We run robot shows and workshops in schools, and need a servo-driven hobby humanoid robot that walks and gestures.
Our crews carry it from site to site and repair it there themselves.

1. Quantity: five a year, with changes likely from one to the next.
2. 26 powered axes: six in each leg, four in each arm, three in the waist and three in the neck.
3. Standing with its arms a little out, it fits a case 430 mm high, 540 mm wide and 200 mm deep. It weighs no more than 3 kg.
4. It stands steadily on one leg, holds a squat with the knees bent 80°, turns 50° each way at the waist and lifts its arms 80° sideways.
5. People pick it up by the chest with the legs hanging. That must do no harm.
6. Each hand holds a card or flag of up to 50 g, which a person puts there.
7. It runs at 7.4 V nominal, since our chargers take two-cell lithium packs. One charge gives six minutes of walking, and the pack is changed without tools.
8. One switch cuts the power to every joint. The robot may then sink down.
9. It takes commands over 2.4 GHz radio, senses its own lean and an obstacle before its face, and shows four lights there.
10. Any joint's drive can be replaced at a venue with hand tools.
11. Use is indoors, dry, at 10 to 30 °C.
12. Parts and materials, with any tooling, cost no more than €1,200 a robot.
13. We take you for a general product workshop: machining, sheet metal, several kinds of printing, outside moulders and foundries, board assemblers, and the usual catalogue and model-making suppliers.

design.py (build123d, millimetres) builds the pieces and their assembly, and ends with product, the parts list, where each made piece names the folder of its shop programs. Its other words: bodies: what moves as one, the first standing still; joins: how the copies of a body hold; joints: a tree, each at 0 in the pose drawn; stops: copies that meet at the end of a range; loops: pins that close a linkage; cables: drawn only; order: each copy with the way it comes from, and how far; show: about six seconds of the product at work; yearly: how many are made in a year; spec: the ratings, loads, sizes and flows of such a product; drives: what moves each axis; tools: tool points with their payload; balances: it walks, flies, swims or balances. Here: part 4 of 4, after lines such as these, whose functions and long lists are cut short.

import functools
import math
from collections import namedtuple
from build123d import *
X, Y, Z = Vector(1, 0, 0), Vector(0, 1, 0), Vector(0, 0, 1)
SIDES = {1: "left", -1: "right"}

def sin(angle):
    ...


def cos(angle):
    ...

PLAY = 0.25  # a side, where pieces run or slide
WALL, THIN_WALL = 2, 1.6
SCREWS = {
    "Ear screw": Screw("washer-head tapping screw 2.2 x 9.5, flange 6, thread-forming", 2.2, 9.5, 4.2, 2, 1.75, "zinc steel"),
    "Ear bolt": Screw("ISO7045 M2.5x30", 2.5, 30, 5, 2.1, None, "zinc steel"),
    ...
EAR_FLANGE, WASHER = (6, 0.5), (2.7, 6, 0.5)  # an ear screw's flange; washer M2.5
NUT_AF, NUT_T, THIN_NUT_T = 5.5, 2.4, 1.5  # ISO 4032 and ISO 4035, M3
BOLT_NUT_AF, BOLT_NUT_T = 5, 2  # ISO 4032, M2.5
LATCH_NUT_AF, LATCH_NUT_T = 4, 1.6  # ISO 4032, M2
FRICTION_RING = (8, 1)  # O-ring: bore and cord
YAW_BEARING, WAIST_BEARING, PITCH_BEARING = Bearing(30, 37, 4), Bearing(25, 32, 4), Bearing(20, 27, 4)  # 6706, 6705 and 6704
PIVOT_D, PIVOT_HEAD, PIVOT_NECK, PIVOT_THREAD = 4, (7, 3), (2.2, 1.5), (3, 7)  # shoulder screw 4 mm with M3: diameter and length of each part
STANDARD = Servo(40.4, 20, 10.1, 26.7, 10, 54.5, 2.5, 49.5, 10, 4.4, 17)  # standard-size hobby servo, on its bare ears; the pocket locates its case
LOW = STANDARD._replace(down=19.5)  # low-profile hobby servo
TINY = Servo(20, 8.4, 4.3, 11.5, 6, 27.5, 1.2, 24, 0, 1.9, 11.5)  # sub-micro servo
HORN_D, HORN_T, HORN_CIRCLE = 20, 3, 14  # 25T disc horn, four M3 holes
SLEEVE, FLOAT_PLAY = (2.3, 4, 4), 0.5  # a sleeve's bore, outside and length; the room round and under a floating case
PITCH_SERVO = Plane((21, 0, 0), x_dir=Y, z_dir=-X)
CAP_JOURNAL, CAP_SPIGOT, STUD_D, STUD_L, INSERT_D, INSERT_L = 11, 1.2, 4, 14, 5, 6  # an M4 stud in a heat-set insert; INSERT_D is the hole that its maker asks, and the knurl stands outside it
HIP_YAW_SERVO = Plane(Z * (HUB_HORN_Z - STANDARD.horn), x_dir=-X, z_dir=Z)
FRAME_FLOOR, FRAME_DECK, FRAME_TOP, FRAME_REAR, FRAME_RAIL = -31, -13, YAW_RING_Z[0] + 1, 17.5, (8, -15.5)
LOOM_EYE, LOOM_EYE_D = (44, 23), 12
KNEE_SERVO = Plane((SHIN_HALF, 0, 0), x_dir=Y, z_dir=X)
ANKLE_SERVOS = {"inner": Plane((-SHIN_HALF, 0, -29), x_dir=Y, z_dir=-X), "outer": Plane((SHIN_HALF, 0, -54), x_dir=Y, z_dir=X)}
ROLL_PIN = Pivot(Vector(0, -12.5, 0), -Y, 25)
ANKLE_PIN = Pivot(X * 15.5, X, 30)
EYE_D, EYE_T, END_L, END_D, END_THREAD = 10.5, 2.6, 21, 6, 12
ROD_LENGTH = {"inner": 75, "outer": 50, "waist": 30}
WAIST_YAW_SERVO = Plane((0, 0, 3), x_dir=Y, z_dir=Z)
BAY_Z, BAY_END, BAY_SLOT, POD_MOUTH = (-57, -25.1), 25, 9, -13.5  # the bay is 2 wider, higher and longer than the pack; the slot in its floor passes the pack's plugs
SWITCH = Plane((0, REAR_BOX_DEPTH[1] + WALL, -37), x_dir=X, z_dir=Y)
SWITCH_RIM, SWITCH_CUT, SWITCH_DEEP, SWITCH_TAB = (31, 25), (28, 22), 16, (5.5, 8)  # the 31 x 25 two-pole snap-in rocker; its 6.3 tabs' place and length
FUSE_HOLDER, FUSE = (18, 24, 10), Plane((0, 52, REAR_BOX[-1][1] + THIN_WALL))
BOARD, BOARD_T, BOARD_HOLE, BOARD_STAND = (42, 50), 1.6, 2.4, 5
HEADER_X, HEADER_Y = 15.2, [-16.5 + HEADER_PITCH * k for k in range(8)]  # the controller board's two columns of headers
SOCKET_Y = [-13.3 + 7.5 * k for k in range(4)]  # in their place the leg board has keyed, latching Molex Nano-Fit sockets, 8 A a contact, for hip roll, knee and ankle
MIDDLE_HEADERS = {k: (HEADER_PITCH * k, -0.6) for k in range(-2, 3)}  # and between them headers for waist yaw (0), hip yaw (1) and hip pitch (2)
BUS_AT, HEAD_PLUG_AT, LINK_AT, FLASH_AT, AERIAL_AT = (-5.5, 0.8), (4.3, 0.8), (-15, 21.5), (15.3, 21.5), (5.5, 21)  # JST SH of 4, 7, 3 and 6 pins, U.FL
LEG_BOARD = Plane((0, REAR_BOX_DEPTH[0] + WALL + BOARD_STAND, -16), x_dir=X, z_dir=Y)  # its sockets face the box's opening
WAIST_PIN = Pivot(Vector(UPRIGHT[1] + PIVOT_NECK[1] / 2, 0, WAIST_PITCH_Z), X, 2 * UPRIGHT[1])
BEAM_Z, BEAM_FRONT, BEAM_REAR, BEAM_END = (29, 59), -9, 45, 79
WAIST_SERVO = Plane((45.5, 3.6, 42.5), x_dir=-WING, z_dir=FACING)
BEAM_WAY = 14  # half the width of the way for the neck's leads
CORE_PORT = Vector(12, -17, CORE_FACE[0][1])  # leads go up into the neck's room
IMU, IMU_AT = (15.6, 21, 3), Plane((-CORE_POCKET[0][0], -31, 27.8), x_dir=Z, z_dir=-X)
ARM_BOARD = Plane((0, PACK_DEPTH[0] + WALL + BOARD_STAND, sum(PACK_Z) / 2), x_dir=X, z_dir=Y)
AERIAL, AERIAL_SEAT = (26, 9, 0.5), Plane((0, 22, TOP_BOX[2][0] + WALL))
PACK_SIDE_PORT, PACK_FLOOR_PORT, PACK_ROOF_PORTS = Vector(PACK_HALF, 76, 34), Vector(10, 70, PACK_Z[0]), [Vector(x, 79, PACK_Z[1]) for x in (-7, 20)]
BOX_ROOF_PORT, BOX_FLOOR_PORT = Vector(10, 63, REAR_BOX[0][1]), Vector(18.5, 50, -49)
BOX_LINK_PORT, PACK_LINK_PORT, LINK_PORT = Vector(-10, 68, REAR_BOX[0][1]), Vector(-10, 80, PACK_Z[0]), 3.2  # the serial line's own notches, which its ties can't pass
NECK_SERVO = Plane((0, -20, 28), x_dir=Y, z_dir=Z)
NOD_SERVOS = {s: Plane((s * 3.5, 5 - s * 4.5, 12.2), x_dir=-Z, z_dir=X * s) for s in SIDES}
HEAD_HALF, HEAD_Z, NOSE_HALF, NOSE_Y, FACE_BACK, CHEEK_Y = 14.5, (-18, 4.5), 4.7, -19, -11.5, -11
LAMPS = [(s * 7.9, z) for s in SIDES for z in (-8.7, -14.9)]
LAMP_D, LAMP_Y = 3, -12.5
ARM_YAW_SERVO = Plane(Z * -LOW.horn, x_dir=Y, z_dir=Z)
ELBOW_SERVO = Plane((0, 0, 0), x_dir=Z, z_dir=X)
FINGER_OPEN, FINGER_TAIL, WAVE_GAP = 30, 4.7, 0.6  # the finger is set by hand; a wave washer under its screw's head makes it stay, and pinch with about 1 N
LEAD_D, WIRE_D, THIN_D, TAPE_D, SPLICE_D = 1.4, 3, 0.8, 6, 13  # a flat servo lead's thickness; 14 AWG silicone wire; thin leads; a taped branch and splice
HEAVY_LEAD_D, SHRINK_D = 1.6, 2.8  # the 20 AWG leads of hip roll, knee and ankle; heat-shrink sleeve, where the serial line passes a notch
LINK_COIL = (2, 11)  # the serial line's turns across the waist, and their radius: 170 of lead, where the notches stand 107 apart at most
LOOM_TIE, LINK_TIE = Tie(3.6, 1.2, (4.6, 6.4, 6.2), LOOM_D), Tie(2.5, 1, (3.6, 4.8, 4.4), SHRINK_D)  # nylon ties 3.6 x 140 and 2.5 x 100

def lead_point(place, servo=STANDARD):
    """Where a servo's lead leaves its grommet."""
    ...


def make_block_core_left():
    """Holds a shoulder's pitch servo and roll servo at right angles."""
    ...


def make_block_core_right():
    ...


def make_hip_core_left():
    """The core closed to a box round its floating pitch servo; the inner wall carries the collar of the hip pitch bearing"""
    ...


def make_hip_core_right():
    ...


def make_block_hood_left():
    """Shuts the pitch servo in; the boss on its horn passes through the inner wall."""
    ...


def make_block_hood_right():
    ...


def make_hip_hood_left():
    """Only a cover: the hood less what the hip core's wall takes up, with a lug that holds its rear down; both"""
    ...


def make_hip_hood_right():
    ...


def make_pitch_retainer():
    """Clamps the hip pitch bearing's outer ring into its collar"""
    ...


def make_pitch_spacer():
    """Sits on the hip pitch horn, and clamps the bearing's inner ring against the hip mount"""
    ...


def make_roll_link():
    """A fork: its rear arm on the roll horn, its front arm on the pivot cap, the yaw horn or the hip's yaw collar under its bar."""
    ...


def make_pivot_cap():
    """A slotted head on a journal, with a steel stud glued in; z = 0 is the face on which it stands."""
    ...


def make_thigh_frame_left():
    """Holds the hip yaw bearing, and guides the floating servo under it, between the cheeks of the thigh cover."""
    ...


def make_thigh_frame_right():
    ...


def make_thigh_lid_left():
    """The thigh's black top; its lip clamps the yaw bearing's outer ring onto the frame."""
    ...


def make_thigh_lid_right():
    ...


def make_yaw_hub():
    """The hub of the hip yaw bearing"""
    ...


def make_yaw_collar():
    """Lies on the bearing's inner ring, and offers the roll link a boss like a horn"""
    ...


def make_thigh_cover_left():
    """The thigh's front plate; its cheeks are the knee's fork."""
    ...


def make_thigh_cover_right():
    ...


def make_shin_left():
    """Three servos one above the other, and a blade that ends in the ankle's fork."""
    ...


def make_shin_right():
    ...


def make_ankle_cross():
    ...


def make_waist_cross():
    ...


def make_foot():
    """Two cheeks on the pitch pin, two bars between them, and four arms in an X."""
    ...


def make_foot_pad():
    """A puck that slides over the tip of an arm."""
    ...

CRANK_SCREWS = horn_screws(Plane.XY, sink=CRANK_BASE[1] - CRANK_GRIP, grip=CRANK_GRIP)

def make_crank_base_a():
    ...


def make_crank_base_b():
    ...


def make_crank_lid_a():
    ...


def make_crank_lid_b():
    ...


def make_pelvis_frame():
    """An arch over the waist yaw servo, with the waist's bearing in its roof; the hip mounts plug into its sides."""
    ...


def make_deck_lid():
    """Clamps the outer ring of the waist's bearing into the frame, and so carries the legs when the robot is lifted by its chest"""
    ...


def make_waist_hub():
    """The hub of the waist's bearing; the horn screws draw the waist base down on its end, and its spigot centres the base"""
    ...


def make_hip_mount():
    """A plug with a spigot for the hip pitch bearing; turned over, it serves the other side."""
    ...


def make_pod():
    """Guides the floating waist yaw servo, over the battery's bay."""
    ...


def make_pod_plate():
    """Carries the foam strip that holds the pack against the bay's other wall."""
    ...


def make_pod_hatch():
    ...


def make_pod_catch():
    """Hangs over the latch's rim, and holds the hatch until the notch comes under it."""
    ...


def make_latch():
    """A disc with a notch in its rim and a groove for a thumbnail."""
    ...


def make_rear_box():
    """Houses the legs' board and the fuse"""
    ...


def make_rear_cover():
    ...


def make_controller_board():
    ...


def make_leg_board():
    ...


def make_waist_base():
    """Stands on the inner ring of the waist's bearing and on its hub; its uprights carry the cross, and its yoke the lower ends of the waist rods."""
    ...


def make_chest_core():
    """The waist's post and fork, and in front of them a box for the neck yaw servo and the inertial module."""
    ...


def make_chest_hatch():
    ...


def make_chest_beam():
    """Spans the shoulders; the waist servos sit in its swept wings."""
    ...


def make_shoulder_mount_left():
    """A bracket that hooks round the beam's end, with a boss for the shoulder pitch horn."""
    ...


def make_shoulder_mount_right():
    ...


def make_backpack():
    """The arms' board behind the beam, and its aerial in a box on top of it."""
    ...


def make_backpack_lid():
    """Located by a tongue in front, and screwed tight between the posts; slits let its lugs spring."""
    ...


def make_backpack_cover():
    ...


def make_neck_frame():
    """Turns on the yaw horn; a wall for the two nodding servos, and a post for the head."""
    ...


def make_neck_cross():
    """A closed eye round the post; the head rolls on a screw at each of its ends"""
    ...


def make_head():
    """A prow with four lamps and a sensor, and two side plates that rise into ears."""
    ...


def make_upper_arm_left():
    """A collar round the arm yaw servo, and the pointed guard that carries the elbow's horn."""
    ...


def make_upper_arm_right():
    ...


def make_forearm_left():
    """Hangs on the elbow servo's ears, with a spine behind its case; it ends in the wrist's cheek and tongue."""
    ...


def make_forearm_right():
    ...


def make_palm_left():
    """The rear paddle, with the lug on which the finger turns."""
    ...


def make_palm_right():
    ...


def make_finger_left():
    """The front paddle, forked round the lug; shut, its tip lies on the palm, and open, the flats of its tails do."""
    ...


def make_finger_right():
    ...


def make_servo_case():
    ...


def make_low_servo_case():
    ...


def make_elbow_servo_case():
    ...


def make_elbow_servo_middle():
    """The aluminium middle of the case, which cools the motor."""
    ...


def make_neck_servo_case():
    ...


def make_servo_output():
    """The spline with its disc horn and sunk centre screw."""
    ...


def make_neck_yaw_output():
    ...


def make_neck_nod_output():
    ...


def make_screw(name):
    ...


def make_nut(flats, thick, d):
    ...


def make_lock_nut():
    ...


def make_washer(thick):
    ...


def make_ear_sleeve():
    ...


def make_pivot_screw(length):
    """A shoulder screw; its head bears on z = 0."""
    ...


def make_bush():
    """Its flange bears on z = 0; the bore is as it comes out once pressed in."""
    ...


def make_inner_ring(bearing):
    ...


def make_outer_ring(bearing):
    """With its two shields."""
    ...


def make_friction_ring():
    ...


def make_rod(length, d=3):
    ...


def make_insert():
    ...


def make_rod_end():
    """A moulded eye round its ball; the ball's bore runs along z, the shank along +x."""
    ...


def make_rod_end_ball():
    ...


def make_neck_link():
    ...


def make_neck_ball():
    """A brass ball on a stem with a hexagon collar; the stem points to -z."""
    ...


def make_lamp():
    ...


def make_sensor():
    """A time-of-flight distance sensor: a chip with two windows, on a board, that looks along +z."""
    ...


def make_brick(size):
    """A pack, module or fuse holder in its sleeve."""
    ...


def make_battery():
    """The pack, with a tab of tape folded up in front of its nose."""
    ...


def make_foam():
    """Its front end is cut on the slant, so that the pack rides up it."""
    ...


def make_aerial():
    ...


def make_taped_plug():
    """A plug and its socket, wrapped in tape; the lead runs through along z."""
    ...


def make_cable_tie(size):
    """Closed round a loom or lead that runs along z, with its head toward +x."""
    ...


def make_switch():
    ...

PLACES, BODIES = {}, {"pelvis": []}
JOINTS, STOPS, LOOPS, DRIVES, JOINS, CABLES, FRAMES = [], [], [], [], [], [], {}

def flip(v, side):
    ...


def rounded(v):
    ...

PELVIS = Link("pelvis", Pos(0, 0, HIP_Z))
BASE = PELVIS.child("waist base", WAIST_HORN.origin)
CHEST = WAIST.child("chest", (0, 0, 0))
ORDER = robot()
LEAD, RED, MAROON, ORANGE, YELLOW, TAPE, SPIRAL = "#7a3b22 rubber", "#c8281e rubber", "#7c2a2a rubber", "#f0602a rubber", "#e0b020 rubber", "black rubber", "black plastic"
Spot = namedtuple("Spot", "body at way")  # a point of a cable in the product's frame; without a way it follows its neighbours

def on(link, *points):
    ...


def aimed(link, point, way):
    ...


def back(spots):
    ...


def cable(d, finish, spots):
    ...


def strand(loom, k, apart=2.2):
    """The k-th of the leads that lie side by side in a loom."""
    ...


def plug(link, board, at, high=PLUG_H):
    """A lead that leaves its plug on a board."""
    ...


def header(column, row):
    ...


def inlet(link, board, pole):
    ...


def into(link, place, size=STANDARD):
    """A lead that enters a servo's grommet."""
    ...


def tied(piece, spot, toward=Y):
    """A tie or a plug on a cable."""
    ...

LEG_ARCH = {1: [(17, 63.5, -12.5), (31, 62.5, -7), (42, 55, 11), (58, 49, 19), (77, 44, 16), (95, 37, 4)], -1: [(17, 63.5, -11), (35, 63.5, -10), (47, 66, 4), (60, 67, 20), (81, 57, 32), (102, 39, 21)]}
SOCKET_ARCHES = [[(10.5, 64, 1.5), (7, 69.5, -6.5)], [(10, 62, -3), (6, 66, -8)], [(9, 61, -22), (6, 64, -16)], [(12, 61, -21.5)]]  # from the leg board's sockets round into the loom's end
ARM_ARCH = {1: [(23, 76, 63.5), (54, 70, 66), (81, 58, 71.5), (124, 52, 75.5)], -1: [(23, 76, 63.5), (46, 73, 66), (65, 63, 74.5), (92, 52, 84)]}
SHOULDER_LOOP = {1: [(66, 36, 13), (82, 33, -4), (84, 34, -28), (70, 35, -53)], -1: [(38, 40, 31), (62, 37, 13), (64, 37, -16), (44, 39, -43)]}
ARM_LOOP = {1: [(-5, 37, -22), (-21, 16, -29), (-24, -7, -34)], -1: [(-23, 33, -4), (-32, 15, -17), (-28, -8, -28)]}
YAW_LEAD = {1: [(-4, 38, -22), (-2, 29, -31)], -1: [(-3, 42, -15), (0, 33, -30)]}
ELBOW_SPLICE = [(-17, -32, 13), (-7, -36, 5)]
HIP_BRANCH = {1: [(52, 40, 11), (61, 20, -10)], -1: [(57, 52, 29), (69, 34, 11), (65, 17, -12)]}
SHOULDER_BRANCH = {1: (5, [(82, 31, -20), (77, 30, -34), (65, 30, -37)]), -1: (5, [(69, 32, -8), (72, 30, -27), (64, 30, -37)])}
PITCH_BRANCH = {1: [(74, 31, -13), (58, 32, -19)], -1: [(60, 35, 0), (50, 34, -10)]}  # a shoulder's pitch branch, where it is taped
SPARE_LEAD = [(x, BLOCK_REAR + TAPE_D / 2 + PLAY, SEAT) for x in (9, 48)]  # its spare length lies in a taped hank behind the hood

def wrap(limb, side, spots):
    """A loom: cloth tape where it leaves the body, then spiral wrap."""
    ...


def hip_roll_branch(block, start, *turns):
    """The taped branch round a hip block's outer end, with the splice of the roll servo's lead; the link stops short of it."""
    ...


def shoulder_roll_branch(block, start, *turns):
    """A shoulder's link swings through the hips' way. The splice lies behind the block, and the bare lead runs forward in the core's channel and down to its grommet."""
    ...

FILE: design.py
def leg_cables(side):
    hip, thigh, shin = (FRAMES[f"{SIDES[side]} {name}"] for name in ("hip block", "thigh", "shin"))
    eye = Vector(*LOOM_EYE, FRAME_TOP)
    loom = wrap("leg", side, on(PELVIS.sided(side), *LEG_ARCH[side]) + on(thigh, (47.5 - 3.5 * side, 28 + side, 34)) + aimed(thigh, eye + Z * 9, -Z) + aimed(thigh, eye - Z * 7, -Z)
                + on(thigh, (34, 28, -44), (20, 33, -66)) + on(shin, (2, 34, -18)))
    tied("Cable tie", loom[7], X * side)
    branches = [(2, on(hip, (30, 58, -3), (48, 42, -6)) + into(hip, PITCH_SERVO)),
                (3, hip_roll_branch(hip, loom[3], *HIP_BRANCH[side])),
                (9, on(thigh, (32, 25, -34), (5, 20, -45), (-12, 15, -46)) + aimed(thigh, (-16.3, 5, -46), -Y) + into(thigh, HIP_YAW_SERVO)),
                (11, on(shin, (-8, 28, -4)) + into(shin, KNEE_SERVO)),
                (12, on(shin, (8, 29, -29)) + into(shin, ANKLE_SERVOS["inner"])),
                (12, on(shin, (-7, 30, -45)) + into(shin, ANKLE_SERVOS["outer"]))]
    roll, *lower = ((HEAVY_LEAD_D, (side * HEADER_X, y), arch) for y, arch in zip(SOCKET_Y, SOCKET_ARCHES))
    plugs = [(LEAD_D, MIDDLE_HEADERS[2 * side], []), roll, (LEAD_D, MIDDLE_HEADERS[side], []), *lower]
    for k, ((leaves, branch), (d, at, arch)) in enumerate(zip(branches, plugs)):
        cable(d, LEAD, plug(PELVIS, LEG_BOARD, at) + on(PELVIS.sided(side), *arch) + strand(loom, k)[:leaves] + branch)


def arm_cables(side):
    shoulder, upper, fore = (FRAMES[f"{SIDES[side]} {name}"] for name in ("shoulder block", "upper arm", "forearm"))
    loom = wrap("arm", side, on(CHEST.sided(side), *ARM_ARCH[side]) + on(shoulder, *SHOULDER_LOOP[side]) + on(upper, *ARM_LOOP[side]))
    elbow = cable(TAPE_D, TAPE, loom[-1:] + aimed(fore, ELBOW_SPLICE[0], Vector(ELBOW_SPLICE[1]) - ELBOW_SPLICE[0]))
    elbow += cable(SPLICE_D - 2, TAPE, elbow[-1:] + on(fore, ELBOW_SPLICE[1]))[1:]
    parts, turns = SHOULDER_BRANCH[side]
    pitch, hank = cable(TAPE_D, TAPE, [loom[parts]._replace(way=None)] + on(shoulder, *PITCH_BRANCH[side])), cable(TAPE_D, TAPE, on(shoulder, *SPARE_LEAD))
    branches = [(parts, pitch + on(shoulder, (30, 31, -10), (5, 26, 1)) + hank + on(shoulder, (53, 26, 5), (46, 25, 0)) + into(shoulder, PITCH_SERVO)),
                (parts, shoulder_roll_branch(shoulder, loom[parts], *turns)),
                (8, on(upper, *YAW_LEAD[side]) + into(upper, ARM_YAW_SERVO, LOW)),
                (10, elbow + on(fore, (6, -26, 2), (5, -16, 10), (-6, -13, 19), (-14, -5, 20)) + into(fore, ELBOW_SERVO, LOW))]
    for k, (leaves, branch) in enumerate(branches):
        cable(LEAD_D, LEAD, header(side, k) + strand(loom, k)[:leaves] + branch)


NOD_LEADS = {1: [(-3, 23, 5), (-13, 20, 14), (-21, 11, 10), (-20, 2, 7)], -1: [(12, 21, 12), (19, 12, 17), (21, 5, 11), (16, 8, 7)]}  # with slack for the neck's yaw

def trunk_cables():
    """The leads of waist, neck and head."""
    neck_frame, head = FRAMES["neck"], FRAMES["head"]

    def forward(column, x, z):
        """From a plug, round the board's edge and behind it to the beam."""
        edge = BOARD[0] / 2 + 3
        return (aimed(CHEST, (column * edge, ARM_BOARD.origin.Y + 14, z), -Y) + aimed(CHEST, (column * edge, ARM_BOARD.origin.Y + 2, z), -Y)
                + aimed(CHEST, (column * (BEAM_WAY + 2), ARM_BOARD.origin.Y - 3, z), (-column, 0, 0)) + aimed(CHEST, (x, BEAM_REAR - 4, z), -Y))

    def head_pin(number):
        return plug(CHEST, ARM_BOARD, (HEAD_PLUG_AT[0] + number - 4, HEAD_PLUG_AT[1]))[:1]

    def to_neck(column, x, z):
        return forward(column, x, z) + aimed(CHEST, (x, 8, z), -Y)

    below = LEG_BOARD.from_local_coords((13, BOARD[1] / 2 + 3, 0))
    cable(LEAD_D, LEAD, plug(PELVIS, LEG_BOARD, MIDDLE_HEADERS[0]) + on(PELVIS, (3, 60.5, -19.5), (9, 56.5, -26), (13.5, 53, -34), (14.5, 47, -42.5)) + aimed(PELVIS, below, -Y) + on(PELVIS, (9, 34.3, -36), (2, 34.3, -24))
          + aimed(PELVIS, lead_point(WAIST_YAW_SERVO) + Y * 17, -Y) + into(PELVIS, WAIST_YAW_SERVO))
    for side, place in NOD_SERVOS.items():
        chest = CHEST.sided(side)
        cable(LEAD_D, LEAD, header(side, 4) + on(chest, (19, 74, 48)) + forward(side, side * 11, 45.5) + on(chest, (11, 24, 43), (17, 14.8, 42.5)) + into(chest, WAIST_SERVO))
        cable(THIN_D, LEAD, header(side, 7) + to_neck(side, -side * 8, 42.5) + on(neck_frame, *NOD_LEADS[side]) + aimed(neck_frame, place.from_local_coords((3, 0, -TINY.down)), place.z_dir))
    cable(THIN_D, LEAD, header(-1, 6) + to_neck(-1, 4, 43.8) + on(CHEST, (11, -7, 42)) + aimed(CHEST, CORE_PORT - Z * 2, -Z) + on(CHEST, (11, CORE_PORT.Y, 21), (6, CORE_PORT.Y, 15.6))
          + aimed(CHEST, NECK_SERVO.from_local_coords((3, -1.5, -TINY.down)), (-1, 0, 0.5)))
    cable(THIN_D, YELLOW, plug(CHEST, ARM_BOARD, BUS_AT) + on(CHEST, (-14, 77, 44)) + to_neck(-1, -3, 41) + on(CHEST, (-11, -7, 42)) + aimed(CHEST, flip(CORE_PORT, -1) - Z * 2, -Z)
          + aimed(CHEST, IMU_AT.from_local_coords((0, -7, IMU[2])), (1, -1, -1)))
    cable(THIN_D, TAPE, plug(CHEST, ARM_BOARD, AERIAL_AT, 6) + on(CHEST, (16, 62, 31), (24, 58, 42)) + aimed(CHEST, (23.5, 52, 56), (0, -0.4, 1)) + on(CHEST, (15, 49.3, 64)) + aimed(CHEST, (3, 44, 66), -Y)
          + aimed(CHEST, AERIAL_SEAT.from_local_coords((3, 2, AERIAL[2])), (0, -1, -0.4)))
    sleeve = cable(3, MAROON, plug(CHEST, ARM_BOARD, HEAD_PLUG_AT, 8)[1:] + on(CHEST, (7, 71, 38)) + aimed(CHEST, PACK_FLOOR_PORT - X, -Z)
                   + on(CHEST, (3, 56, 8), (-10, 32, 14), (-16, 2, 20), (-25, -15, 23), (-27, -29, 32), (-21, -39, 41)) + on(head, (-11, -6, -28)))
    for k, side in enumerate(SIDES):
        upper, lower = ((x, LAMP_Y + 4, z) for x, z in LAMPS if x * side > 0)
        under = on(head, (0, -8, -31), (8, -7, -27)) if side > 0 else []
        # Each lamp has its own lead to its outer leg; the inner legs of a pair share the way back.
        for n, (finish, at, way) in enumerate(((RED, Vector(upper) + Z * 1.25, on(head, (side * 8, -4, -20), (side * 8, -3, -11))), (RED, Vector(lower) - Z * 1.25, on(head, (side * 8, -5, -21))),
                                               (YELLOW, Vector(lower) + Z * 1.25, on(head, (side * 9.5, -4.5, -20))))):
            cable(THIN_D, finish, head_pin(2 * k + n + 1 if finish == RED else 7) + strand(sleeve, 3 * k + n, 0.9) + under + way + aimed(head, at, -Y))
        cable(THIN_D - 0.2, YELLOW, aimed(head, Vector(upper) - Z * 1.25, Y) + aimed(head, (Vector(upper) + Vector(lower)) / 2 + Y * 1.9, -Z) + aimed(head, Vector(lower) + Z * 1.25, -Y))
    cable(THIN_D, YELLOW, head_pin(6) + sleeve + on(head, (-4, -7, -24)) + aimed(head, (0, CHEEK_Y + 2, HEAD_Z[0] + 2), -Y) + aimed(head, (0, NOSE_Y, HEAD_Z[0] + 2), -Y))


def serial_line():
    """Coiled across the waist. At each notch it is sleeved, and a tie behind the wall takes a pull off the plug"""
    def notch(link, at):
        ends = cable(SHRINK_D, TAPE, aimed(link, at - Z * 7, Z) + aimed(link, at + Z * 7, Z))
        inward = -Z if link is PELVIS else Z
        tied("Small cable tie", aimed(link, at + inward * (THIN_WALL + LINK_TIE.head[2] / 2 + PLAY), Z)[0], -X)
        return ends

    low, high = notch(PELVIS, BOX_LINK_PORT), notch(CHEST, PACK_LINK_PORT)
    turns, r = LINK_COIL
    start, rise, coil = low[1].at + Vector(r, 7, 6), Z * (high[0].at.Z - low[1].at.Z - 12), []
    for k in range(6 * turns + 1):
        at = start + rise * k / (6 * turns) + Vector(-cos(60 * k), sin(60 * k), 0) * r
        coil.append(Spot((PELVIS if k <= 3 * turns else CHEST).name, at, None))
    cable(LEAD_D, TAPE, plug(PELVIS, LEG_BOARD, LINK_AT, 8) + on(PELVIS, (-13, 53, -35), (-10, 56, -27), (-10, 60, -19), (-10, 68, -6)) + low + coil + high
          + on(CHEST, (-11, 75, 33), (-14, 67, 30)) + back(plug(CHEST, ARM_BOARD, LINK_AT, 8)))


def power_cables():
    """Pole -1 is plus, pole 1 minus."""
    x, y, floor = BOX_FLOOR_PORT
    fuse = FUSE.origin + Z * FUSE_HOLDER[2] / 2
    place, long = SWITCH_TAB
    tabs_in, tabs_out = ([spot for pole in (1, -1) for spot in aimed(PELVIS, SWITCH.from_local_coords((end * place, pole * place, 2 - SWITCH_DEEP - long)), Z)] for end in (1, -1))  # each wire is soldered to both poles
    tails = {-1: cable(TAPE_D + 1, TAPE, aimed(PELVIS, (-23, 45, -96), (-0.5, 0, 1)) + on(PELVIS, (-28, 47, -79), (-23.5, y, -63)) + aimed(PELVIS, (-x, y + 1, floor), Z)),
             1: cable(TAPE_D + 1, TAPE, aimed(PELVIS, (12, 37, -108), (0.3, 0.8, 0.6)) + on(PELVIS, (17, 49, -90), (20, y, -68)) + aimed(PELVIS, (x, y + 1, floor), Z))}
    for tail in tails.values():
        tied("Taped plug", tail[0])
    cable(WIRE_D, RED, aimed(PELVIS, (1.8, 22, BAY_Z[0]), -Z) + on(PELVIS, (2, 24, -82), (-2, 32, -104), (-10, 41, -111)) + aimed(PELVIS, (-18.5, 45, -105), (-0.5, 0, 1)) + tails[-1]
          + on(PELVIS, (-16, 46, -41), (-9, 41, -47), (-5, 35, -56)) + aimed(PELVIS, fuse - Y * FUSE_HOLDER[1] / 2, Y))
    cable(WIRE_D, RED, aimed(PELVIS, fuse + Y * FUSE_HOLDER[1] / 2, Y) + on(PELVIS, (0, 69, -60), (0, 66, -56.5), (3, 56, -55.5)) + tabs_in)
    cable(WIRE_D, RED, tabs_out + on(PELVIS, (-6, 56, -23.5), (-4.5, 67, -14), (-3.6, 69, -2)) + inlet(PELVIS, LEG_BOARD, -1))
    cable(WIRE_D, TAPE, aimed(PELVIS, (-1.8, 22, BAY_Z[0]), -Z) + on(PELVIS, (-10, 21, -80), (-12, 18, -95), (-2, 14, -105)) + aimed(PELVIS, (9.4, 30.1, -113.2), (0.3, 0.8, 0.6)) + tails[1]
          + on(PELVIS, (16, 52, -38), (9.5, 53.5, -30), (8, 58.5, -22.5), (4.5, 67.5, -14), (3.6, 69, -2)) + inlet(PELVIS, LEG_BOARD, 1))
    first, second = PACK_ROOF_PORTS
    for pole, finish in ((-1, ORANGE), (1, TAPE)):  # the chest's pair is soldered into the same plug; its own plug parts the chest from the pelvis
        slack = [(26, 38, 17), (43, 31, 8), (57, 30, 1), (66, 36, 11)] if pole > 0 else [(30, 42, 20), (45, 29, 13), (56, 34, 5), (63, 45, 12)]
        arch = [(12, 81, 85.5), (-1, 81, 85)] if pole < 0 else [(10, 77, 86), (-3, 77, 85.5)]
        way = cable(WIRE_D, finish, back(inlet(PELVIS, LEG_BOARD, pole)) + aimed(PELVIS, BOX_ROOF_PORT + Vector(pole * 1.7, 2.5, -1), (0.3, 0, 1)) + on(PELVIS, (11 + pole * 2, 64, 36))
                    + on(CHEST, (12, 50 - pole * 2, 8), *slack, (56, 64, 27 - pole * 2)) + aimed(CHEST, PACK_SIDE_PORT + Vector(0, 2 - pole * 1.7, 0), -X) + on(CHEST, (15, 80 - pole * 2, 44), (14, 80 - pole * 2, 66))
                    + aimed(CHEST, second - Y * pole * 1.7, (-0.3, 0, 1)))
        cable(WIRE_D, RED if pole < 0 else finish, way[-1:] + on(CHEST, *arch) + aimed(CHEST, first - Y * pole * 1.7, (-0.3, 0, -1)) + inlet(CHEST, ARM_BOARD, pole))


for each in SIDES:
    leg_cables(each)
    arm_cables(each)
trunk_cables()
serial_line()
power_cables()


def copies(piece, shape):
    return [place * shape for place in PLACES[piece]]


if __name__ == "__main__":
    assembly = Compound(children=[
        *copies("Block core left", make_block_core_left()),  # Block core left
        *copies("Block core right", make_block_core_right()),  # Block core right
        *copies("Hip core left", make_hip_core_left()),  # Hip core left
        *copies("Dark block core right", make_hip_core_right()),  # Dark block core right
        *copies("Block hood left", make_block_hood_left()),  # Block hood left
        *copies("Block hood right", make_block_hood_right()),  # Block hood right
        *copies("Hip hood left", make_hip_hood_left()),  # Hip hood left
        *copies("Dark block hood right", make_hip_hood_right()),  # Dark block hood right
        *copies("Pitch spacer", make_pitch_spacer()),  # Pitch spacer
        *copies("Pitch retainer", make_pitch_retainer()),  # Pitch retainer
        *copies("Waist hub", make_waist_hub()),  # Waist hub
        *copies("Deck lid", make_deck_lid()),  # Deck lid
        *copies("Yaw hub", make_yaw_hub()),  # Yaw hub
        *copies("Yaw collar", make_yaw_collar()),  # Yaw collar
        *copies("Thigh lid left", make_thigh_lid_left()),  # Thigh lid left
        *copies("Thigh lid right", make_thigh_lid_right()),  # Thigh lid right
        *copies("Roll link", make_roll_link()),  # Roll link
        *copies("Dark roll link", make_roll_link()),  # Dark roll link
        *copies("Pivot cap", make_pivot_cap()),  # Pivot cap
        *copies("Shin left", make_shin_left()),  # Shin left
        *copies("Thigh frame left", make_thigh_frame_left()),  # Thigh frame left
        *copies("Thigh cover left", make_thigh_cover_left()),  # Thigh cover left
        *copies("Shoulder mount left", make_shoulder_mount_left()),  # Shoulder mount left
        *copies("Forearm left", make_forearm_left()),  # Forearm left
        *copies("Palm left", make_palm_left()),  # Palm left
        *copies("Finger left", make_finger_left()),  # Finger left
        *copies("Shin right", make_shin_right()),  # Shin right
        *copies("Thigh frame right", make_thigh_frame_right()),  # Thigh frame right
        *copies("Thigh cover right", make_thigh_cover_right()),  # Thigh cover right
        *copies("Shoulder mount right", make_shoulder_mount_right()),  # Shoulder mount right
        *copies("Forearm right", make_forearm_right()),  # Forearm right
        *copies("Palm right", make_palm_right()),  # Palm right
        *copies("Finger right", make_finger_right()),  # Finger right
        *copies("Upper arm left", make_upper_arm_left()),  # Upper arm left
        *copies("Upper arm right", make_upper_arm_right()),  # Upper arm right
        *copies("Crank base A", make_crank_base_a()),  # Crank base A
        *copies("Crank base B", make_crank_base_b()),  # Crank base B
        *copies("Crank lid A", make_crank_lid_a()),  # Crank lid A
        *copies("Crank lid B", make_crank_lid_b()),  # Crank lid B
        *copies("Foot pad", make_foot_pad()),  # Foot pad
        *copies("Pod", make_pod()),  # Pod
        *copies("Waist base", make_waist_base()),  # Waist base
        *copies("Chest core", make_chest_core()),  # Chest core
        *copies("Pod hatch", make_pod_hatch()),  # Pod hatch
        *copies("Pod plate", make_pod_plate()),  # Pod plate
        *copies("Pod catch", make_pod_catch()),  # Pod catch
        *copies("Chest hatch", make_chest_hatch()),  # Chest hatch
        *copies("Latch", make_latch()),  # Latch
        *copies("Backpack lid", make_backpack_lid()),  # Backpack lid
        *copies("Head", make_head()),  # Head
        *copies("Ankle cross", make_ankle_cross()),  # Ankle cross
        *copies("Foot", make_foot()),  # Foot
        *copies("Pelvis frame", make_pelvis_frame()),  # Pelvis frame
        *copies("Hip mount", make_hip_mount()),  # Hip mount
        *copies("Rear box", make_rear_box()),  # Rear box
        *copies("Rear cover", make_rear_cover()),  # Rear cover
        *copies("Waist cross", make_waist_cross()),  # Waist cross
        *copies("Chest beam", make_chest_beam()),  # Chest beam
        *copies("Backpack", make_backpack()),  # Backpack
        *copies("Backpack cover", make_backpack_cover()),  # Backpack cover
        *copies("Neck frame", make_neck_frame()),  # Neck frame
        *copies("Neck cross", make_neck_cross()),  # Neck cross
        *copies("Controller board", make_controller_board()),  # Controller board
        *copies("Leg board", make_leg_board()),  # Leg board
        *copies("Servo case", make_servo_case()),  # Servo case
        *copies("Servo output", make_servo_output()),  # Servo output
        *copies("Strong servo case", make_servo_case()),  # Strong servo case
        *copies("Strong servo output", make_servo_output()),  # Strong servo output
        *copies("Hip roll servo case", make_servo_case()),  # Hip roll servo case
        *copies("Hip roll servo output", make_servo_output()),  # Hip roll servo output
        *copies("Low servo case", make_low_servo_case()),  # Low servo case
        *copies("Low servo output", make_servo_output()),  # Low servo output
        *copies("Elbow servo case", make_elbow_servo_case()),  # Elbow servo case
        *copies("Elbow servo middle", make_elbow_servo_middle()),  # Elbow servo middle
        *copies("Elbow servo output", make_servo_output()),  # Elbow servo output
        *copies("Neck servo case", make_neck_servo_case()),  # Neck servo case
        *copies("Neck yaw output", make_neck_yaw_output()),  # Neck yaw output
        *copies("Neck nod output", make_neck_nod_output()),  # Neck nod output
        *copies("Rod end", make_rod_end()),  # Rod end
        *copies("Rod end ball", make_rod_end_ball()),  # Rod end ball
        *copies("Neck link", make_neck_link()),  # Neck link
        *copies("Neck ball", make_neck_ball()),  # Neck ball
        *copies("Rod 75", make_rod(ROD_LENGTH["inner"])),  # Rod 75
        *copies("Rod 50", make_rod(ROD_LENGTH["outer"])),  # Rod 50
        *copies("Rod 30", make_rod(ROD_LENGTH["waist"])),  # Rod 30
        *copies("Stud", make_rod(STUD_L, STUD_D)),  # Stud
        *copies("Insert", make_insert()),  # Insert
        *copies("Yaw bearing inner ring", make_inner_ring(YAW_BEARING)),  # Yaw bearing inner ring
        *copies("Yaw bearing outer ring", make_outer_ring(YAW_BEARING)),  # Yaw bearing outer ring
        *copies("Pitch bearing inner ring", make_inner_ring(PITCH_BEARING)),  # Pitch bearing inner ring
        *copies("Pitch bearing outer ring", make_outer_ring(PITCH_BEARING)),  # Pitch bearing outer ring
        *copies("Waist bearing inner ring", make_inner_ring(WAIST_BEARING)),  # Waist bearing inner ring
        *copies("Waist bearing outer ring", make_outer_ring(WAIST_BEARING)),  # Waist bearing outer ring
        *copies("Ear sleeve", make_ear_sleeve()),  # Ear sleeve
        *copies("Bush", make_bush()),  # Bush
        *copies("Pivot screw 25", make_pivot_screw(ROLL_PIN.length)),  # Pivot screw 25
        *copies("Pivot screw 30", make_pivot_screw(ANKLE_PIN.length)),  # Pivot screw 30
        *copies("Pivot screw 40", make_pivot_screw(WAIST_PIN.length)),  # Pivot screw 40
        *copies("Lock nut", make_lock_nut()),  # Lock nut
        *copies("Ear washer", make_washer(WASHER[2])),  # Ear washer
        *copies("Wave washer", make_washer(WAVE_GAP)),  # Wave washer
        *copies("Jam nut", make_nut(NUT_AF, THIN_NUT_T, 3)),  # Jam nut
        *copies("Pad nut", make_nut(NUT_AF, NUT_T, 3)),  # Pad nut
        *copies("Pad lock nut", make_nut(NUT_AF, THIN_NUT_T, 3)),  # Pad lock nut
        *copies("Ear nut", make_nut(BOLT_NUT_AF, BOLT_NUT_T, 2.5)),  # Ear nut
        *copies("Latch nut", make_nut(LATCH_NUT_AF, LATCH_NUT_T, 2)),  # Latch nut
        *copies("Friction ring", make_friction_ring()),  # Friction ring
        *copies("Ear screw", make_screw("Ear screw")),  # Ear screw
        *copies("Ear bolt", make_screw("Ear bolt")),  # Ear bolt
        *copies("Horn screw", make_screw("Horn screw")),  # Horn screw
        *copies("Fork horn screw", make_screw("Fork horn screw")),  # Fork horn screw
        *copies("Long horn screw", make_screw("Long horn screw")),  # Long horn screw
        *copies("Hub horn screw", make_screw("Hub horn screw")),  # Hub horn screw
        *copies("Hip horn screw", make_screw("Hip horn screw")),  # Hip horn screw
        *copies("Pad screw", make_screw("Pad screw")),  # Pad screw
        *copies("Short screw", make_screw("Short screw")),  # Short screw
        *copies("Cover screw", make_screw("Cover screw")),  # Cover screw
        *copies("Wrist screw", make_screw("Wrist screw")),  # Wrist screw
        *copies("Thigh screw", make_screw("Thigh screw")),  # Thigh screw
        *copies("Retainer screw", make_screw("Retainer screw")),  # Retainer screw
        *copies("Deck screw", make_screw("Deck screw")),  # Deck screw
        *copies("Latch screw", make_screw("Latch screw")),  # Latch screw
        *copies("Neck screw", make_screw("Neck screw")),  # Neck screw
        *copies("Catch screw", make_screw("Catch screw")),  # Catch screw
        *copies("Nod arm screw", make_screw("Nod arm screw")),  # Nod arm screw
        *copies("Long neck screw", make_screw("Long neck screw")),  # Long neck screw
        *copies("Cap screw 8", make_screw("Cap screw 8")),  # Cap screw 8
        *copies("Cap screw 10", make_screw("Cap screw 10")),  # Cap screw 10
        *copies("Cap screw 12", make_screw("Cap screw 12")),  # Cap screw 12
        *copies("Cap screw 16", make_screw("Cap screw 16")),  # Cap screw 16
        *copies("Cable tie", make_cable_tie(LOOM_TIE)),  # Cable tie
        *copies("Small cable tie", make_cable_tie(LINK_TIE)),  # Small cable tie
        *copies("Taped plug", make_taped_plug()),  # Taped plug
        *copies("Aerial", make_aerial()),  # Aerial
        *copies("Lamp", make_lamp()),  # Lamp
        *copies("Sensor", make_sensor()),  # Sensor
        *copies("Battery", make_battery()),  # Battery
        *copies("Foam strip", make_foam()),  # Foam strip
        *copies("Fuse holder", make_brick(FUSE_HOLDER)),  # Fuse holder
        *copies("Main switch", make_switch()),  # Main switch
        *copies("Inertial module", make_brick(IMU)),  # Inertial module
    ])


def printed(folder, finish):
    return {"folder": folder, "material": "PETG", "finish": finish}


def bought(name, material, finish, grams, **more):
    return {"bought": name, "material": material, "finish": finish, "grams": grams, **more}


def thread(male, d, pitch, start, end):
    return {"male": male, "d": d, "pitch": pitch, "from": rounded(start), "to": rounded(end)}


def each_side(angles):
    return {f"{hand} {joint}": angle for hand in SIDES.values() for joint, angle in angles.items()}


def undone(angles):
    return dict.fromkeys(angles, 0)


CROUCH = {"hip pitch": 29, "hip roll": -2, "hip yaw": -6, "knee": 55, "ankle roll": 1, "ankle pitch": 26}
LEAN = {"right hip pitch": -12, "right hip roll": -15, "right ankle roll": -17, "right ankle pitch": 2, "waist roll": -14, "neck roll": 8,
        "left hip pitch": -6, "left hip roll": 12, "left knee": 11, "left ankle roll": -8, "left ankle pitch": 8}
LIFT = {"left hip pitch": 28, "left hip roll": 14, "left hip yaw": 14, "left knee": 52, "left ankle roll": 2}

GREY, DARK, BLACK = "#8b939e plastic", "#3b4048 plastic", "#1b1c20 plastic"
SERVO = "hobby servo standard 60 g, digital, high-voltage type 6 to 8.4 V, 180 deg, 2 N m and 2.8 A at 7.4 V, stall cut-off, with disc horn"
STRONG_SERVO = "hobby servo standard 65 g, digital, 6 to 8.4 V, 270 deg, 3.2 N m and 4 A at 7.4 V, stall cut-off, with disc horn and 20 AWG lead"
HIP_ROLL_SERVO = "hobby servo standard size 80 g, brushless, aluminium case, steel gears, 6 to 8.4 V, 6 N m and 6 A at 7.4 V, stall cut-off, with disc horn and 20 AWG lead"
LOW_SERVO = "hobby servo low profile 45 g, digital, metal gears, 6 to 8.4 V, 180 deg, 1.2 N m and 2 A at 7.4 V, with disc horn"
ELBOW_SERVO_NAME = "hobby servo low profile 45 g, aluminium middle case, 6 to 8.4 V, 180 deg, 1.2 N m and 2 A at 7.4 V, with disc horn"
TINY_SERVO = "hobby servo sub-micro 4.5 g, 6 to 8.4 V, 0.07 N m and 0.5 A at 7.4 V, with arm"
ROD_END, BALL_LINK = "model rod end M3, nylon eye with steel ball, bore 3", "model ball link 26 mm, nylon, with two brass balls"
HORN_THREADS = [thread(False, 3, 0.5, (x, y, STANDARD.horn), (x, y, STANDARD.horn - HORN_T)) for x, y, _ in CRANK_SCREWS.seats]
OWN_THREAD = {"Ear screw": (0.45, 1), "Retainer screw": (0.15, 0.8), "Deck screw": (0.4, 0.5), **{name: (round(0.45 + 0.045 * s.length, 2), 0.5) for name, s in SCREWS.items() if name.startswith("Cap")}}  # grams and pitch

product = {
    "name": "Printed 26-axis servo humanoid",
    "yearly": 5,
    "pieces": {
        "Block core left": printed("block_core_left", GREY),
        "Block core right": printed("block_core_right", GREY),
        "Hip core left": printed("hip_core_left", GREY),
        "Dark block core right": printed("hip_core_right", DARK),
        "Block hood left": printed("block_hood_left", GREY),
        "Block hood right": printed("block_hood_right", GREY),
        "Hip hood left": printed("hip_hood_left", GREY),
        "Dark block hood right": printed("hip_hood_right", DARK),
        "Roll link": printed("roll_link", GREY),
        "Dark roll link": printed("roll_link", DARK),
        "Pivot cap": printed("pivot_cap", GREY),
        **{f"{name} {hand}": printed(f"{name} {hand}".lower().replace(" ", "_"), finish) for hand in SIDES.values() for name, finish in (
            ("Shin", BLACK), ("Thigh frame", BLACK), ("Thigh lid", BLACK), ("Thigh cover", GREY), ("Shoulder mount", GREY), ("Forearm", BLACK), ("Palm", GREY), ("Finger", GREY))},
        "Upper arm left": printed("upper_arm_left", BLACK),
        "Upper arm right": printed("upper_arm_right", GREY),
        **{name: printed(name.lower().replace(" ", "_"), GREY) for name in (
            "Crank base A", "Crank base B", "Crank lid A", "Crank lid B", "Foot pad", "Pod", "Waist base", "Chest core",
            "Pod hatch", "Pod plate", "Pod catch", "Chest hatch", "Latch", "Backpack lid", "Head")},
        **{name: printed(name.lower().replace(" ", "_"), BLACK) for name in (
            "Ankle cross", "Foot", "Pelvis frame", "Deck lid", "Waist hub", "Hip mount", "Pitch spacer", "Pitch retainer", "Yaw hub", "Yaw collar", "Rear box", "Rear cover", "Waist cross", "Chest beam", "Backpack", "Backpack cover")},
        "Neck frame": printed("neck_frame", DARK),
        "Neck cross": printed("neck_cross", GREY),
        **{name: {"folder": name.lower().replace(" ", "_"), "material": "FR4", "finish": "green"} for name in ("Controller board", "Leg board")},
        "Servo case": bought(SERVO, "pa6, glass-filled", "black plastic", 58.8),
        "Servo output": bought(SERVO, "aluminium", "aluminium", 4, threads=HORN_THREADS),
        "Strong servo case": bought(STRONG_SERVO, "pa6, glass-filled", "black plastic", 63.8),
        "Strong servo output": bought(STRONG_SERVO, "aluminium", "aluminium", 4, threads=HORN_THREADS),
        "Hip roll servo case": bought(HIP_ROLL_SERVO, "aluminium", "black paint", 78.8),
        "Hip roll servo output": bought(HIP_ROLL_SERVO, "aluminium", "aluminium", 4, threads=HORN_THREADS),
        "Low servo case": bought(LOW_SERVO, "pa6, glass-filled", "black plastic", 42),
        "Low servo output": bought(LOW_SERVO, "aluminium", "aluminium", 4, threads=HORN_THREADS),
        "Elbow servo case": bought(ELBOW_SERVO_NAME, "pa6, glass-filled", "black plastic", 38),
        "Elbow servo middle": bought(ELBOW_SERVO_NAME, "aluminium", "#2a7df0 paint", 4),
        "Elbow servo output": bought(ELBOW_SERVO_NAME, "aluminium", "aluminium", 4, threads=HORN_THREADS),
        "Neck servo case": bought(TINY_SERVO, "pa6", "black plastic", 4.2),
        "Neck yaw output": bought(TINY_SERVO, "pom", "white plastic", 0.3),
        "Neck nod output": bought(TINY_SERVO, "pom", "white plastic", 0.3),
        "Rod end": bought(ROD_END, "pa6", "black plastic", 0.6, threads=[thread(False, 3, 0.5, (END_L, 0, 0), (END_L - END_THREAD, 0, 0))]),
        "Rod end ball": bought(ROD_END, "steel", "chrome", 1),
        "Neck link": bought(BALL_LINK, "pa6", "#3b4048 plastic", 0.3),
        "Neck ball": bought(BALL_LINK, "brass", "brass", 0.5),
        **{f"Rod {length}": {"bought": f"ROD M3x{length}"} for length in ROD_LENGTH.values()},
        "Stud": {"bought": f"ROD M{STUD_D}x{STUD_L}"},
        "Insert": {"bought": f"INSERT M{STUD_D}x{INSERT_L}"},
        **{f"{name} bearing {ring} ring": bought("thin section ball bearing {}, {} x {} x {}".format(kind, *size), "bearing steel", "ground steel", grams)
           for name, kind, size, masses in (("Yaw", "6706-ZZ", YAW_BEARING, (2.9, 4.3)), ("Waist", "6705-ZZ", WAIST_BEARING, (2.6, 3.9)), ("Pitch", "6704-ZZ", PITCH_BEARING, (2.2, 3.5)))
           for ring, grams in zip(("inner", "outer"), masses)},
        "Ear sleeve": bought("round spacer, bore {}, outside {}, length {}, aluminium".format(*SLEEVE), "aluminium", "aluminium", 0.09),
        "Bush": bought("flanged plain bush 4 x 5.5 x 4, flange 9.5, plastic", "filled pa6 with solid lubricant", "dark grey plastic", 0.12),
        **{f"Pivot screw {n}": bought(f"shoulder screw 4 x {n}, M3, 12.9", "alloy steel 12.9", "blackened steel", round(1.1 + 0.1 * n, 1),
                                      threads=[thread(True, PIVOT_THREAD[0], 0.5, Z * (-n - PIVOT_NECK[1]), Z * (-n - PIVOT_THREAD[1]))]) for n in (ROLL_PIN.length, ANKLE_PIN.length, WAIST_PIN.length)},
        "Lock nut": {"bought": "ISO10511 M3", "finish": "blackened steel"},
        "Ear washer": {"bought": "ISO7089 M2.5"},
        "Wave washer": bought("single-wave spring washer 2.7 x 6 x 0.25, free height 0.76, 30 N at the fitted 0.6", "stainless spring steel 301", "stainless steel", 0.04),
        "Jam nut": {"bought": "ISO4035 M3"},
        "Pad nut": {"bought": "ISO4032 M3", "finish": "blackened steel"},
        "Pad lock nut": {"bought": "ISO4035 M3", "finish": "blackened steel"},
        "Ear nut": {"bought": "ISO4032 M2.5"},
        "Latch nut": {"bought": "ISO4032 M2"},
        "Friction ring": {"bought": "ORING {}x{}".format(*FRICTION_RING)},
        **{name: {"bought": s.bought, "finish": s.finish} for name, s in SCREWS.items() if name not in OWN_THREAD},
        **{name: bought(SCREWS[name].bought, "steel", SCREWS[name].finish, grams, threads=[thread(True, SCREWS[name].d, -pitch, (0, 0, 0), Z * -SCREWS[name].length)])
           for name, (grams, pitch) in OWN_THREAD.items()},
        "Cable tie": bought("cable tie 3.6 x 140, nylon, 180 N", "pa66", "black plastic", 0.7, flexible=True),
        "Small cable tie": bought("cable tie 2.5 x 100, nylon, 80 N", "pa66", "black plastic", 0.2, flexible=True),
        "Taped plug": bought("single-pole bullet plug and socket 4 mm, 60 A, in keyed 7 mm housings, the socket wrapped in cloth tape", "pa66", "black rubber", 2),
        "Aerial": bought("self-adhesive film aerial 2.4 GHz with U.FL lead", "polyimide", "black plastic", 0.4),
        "Lamp": {"bought": "LED 3", "finish": "#2f6bff plastic"},
        "Sensor": bought("time-of-flight distance sensor board 21.6 x 8.9 x 3.1, 3 to 5.5 V, output switches at 0.5 m", "FR4", "black plastic", 0.6),
        "Battery": bought("lithium polymer battery pack 2S 7.4 V 2000 mAh 50 C, with protection (40 A, 80 A for a second) and balancing board, thermistor, pull tab and bullet plugs", "lithium polymer", "#30343c plastic", 108),
        "Foam strip": bought("self-adhesive foam strip 44 x 16 x 3", "foam", "black rubber", 0.1),
        "Fuse holder": bought("in-line mini blade fuse holder with fuse 30 A 32 V", "pvc", "black plastic", 6),
        "Main switch": bought("rocker switch 31 x 25, 60 A 12 V DC on its two poles in parallel", "pa66", "black plastic", 15),
        "Inertial module": bought("inertial sensor module MPU-6050, 3.3 V", "FR4", "#1f4fa8 plastic", 1.5),
    },
    "bodies": BODIES,
    "joins": JOINS,
    "joints": JOINTS,
    "stops": STOPS,
    "loops": LOOPS,
    "drives": DRIVES,
    "tools": [{"on": f"Palm {hand}-1", "at": rounded(FRAMES[f"{hand} forearm"].point((-5, 0, -150))), "payload_kg": 0.05} for hand in SIDES.values()],  # what a finger, set by hand, pinches against the palm
    "balances": True,

    # Rails. Battery, 7.4 V (6.6 to 8.4), about 15 A when walking: two bullet plugs, the 30 A fuse and the 60 A rocker switch, which is also the stop: it cuts every drive.
    #   Servo rail: the battery itself, by 14 AWG wire to an XT60 on each board. Stalled, the leg board's servos ask 50 A and the controller board's 26 A;
    #     the pack's own resistance holds their sum under 55 A, which switch, plugs and boards bear, and the fuse opens if that lasts for seconds.
    #   Branches, each sized to its servo; a warm fuse holds three quarters of its rating:
    #     hip roll, 6 A at stall: 8 A slow fuse; knee and ankle, 4 A: 6 A slow fuse; both on 8 A latching sockets and 20 AWG leads. Hip pitch, 2.8 A: 4 A slow fuse, 3 A header.
    #     These ten carry the robot, so their fuses bear stall for good and clear only a short; the servo's own cut-off ends a jam.
    #     The rest have 3 A headers and resettable fuses, which hold the steady current, pass the peak for seconds and open on a jam:
    #     1.5 A for 2.8 A (hip yaw, waist, shoulders), 1.1 A for 2 A (arm yaw, elbow), 0.25 A for 0.5 A (neck); one of 0.5 A on each board for logic and lamps.
    #   Logic, 3.3 V, 0.5 A: a step-down converter on each board, which holds down to 3.8 V in; each board reads the battery's voltage, and the robot sits down at 6.6 V.
    #   The boards talk over a three-core serial line, whose reversed lead crosses TX and RX; it is coiled across the waist and tied at both notches. The controller board has the aerial.
    # Drives. Each servo holds its own motor, driver and potentiometer, has no brake, and takes 2 to 6 A at stall (the neck's 0.5 A) over one three-core lead from one socket.
    #   Leg board: hip pitch, roll and yaw, knee and both ankle servos through each leg's loom; waist yaw through the rear box's wall.
    #   Controller board: shoulder pitch and roll, arm yaw and elbow through each arm's loom; both waist and the three neck servos through the beam.
    # Sensors and lamps, on the controller board: the inertial module by I2C; the head's distance sensor (3.3 V, signal and ground) and its four lamps, each with a resistor of its own and all on the same ground, through the head's sleeve.
    # The serial line, the inertial module, the head and the programmer have keyed JST SH plugs of 3, 4, 7 and 6 pins, so that none fits another's socket.
    "cables": CABLES,
    "order": ORDER,
    "show": [
        {"light": True, "seconds": 0.2},
        {"move": {**each_side(CROUCH), **each_side({"shoulder pitch": 50, "elbow": 50}), "waist pitch": 10, "neck pitch": -10}, "seconds": 0.9},
        {"move": {"waist yaw": -35, "neck yaw": 40, "left shoulder pitch": 90, "left elbow": -20, "left arm yaw": 40}, "seconds": 0.6},
        {"move": {"waist yaw": 35, "neck yaw": -25, "left shoulder pitch": 50, "left elbow": 50, "left arm yaw": 0, "right shoulder pitch": 90, "right elbow": -20, "right arm yaw": 55}, "seconds": 0.7},
        {"move": {**each_side(undone(CROUCH)), "right shoulder pitch": 0, "right elbow": 0, "right arm yaw": 0, "right shoulder roll": 55, "waist yaw": 0, "waist pitch": 0, "neck yaw": 0, "neck pitch": 0}, "seconds": 0.7},
        {"move": LEAN, "seconds": 0.8},
        {"move": LIFT, "seconds": 0.7},
        {"move": {**undone(LIFT), **LEAN}, "seconds": 0.6},
        {"move": {**undone(LEAN), "right shoulder roll": 0, "left shoulder pitch": 0, "left elbow": 0}, "seconds": 0.8},
    ],
    "spec": {"grams": 2400, "volts": 7.4, "size": [482, 162, 383]},
}
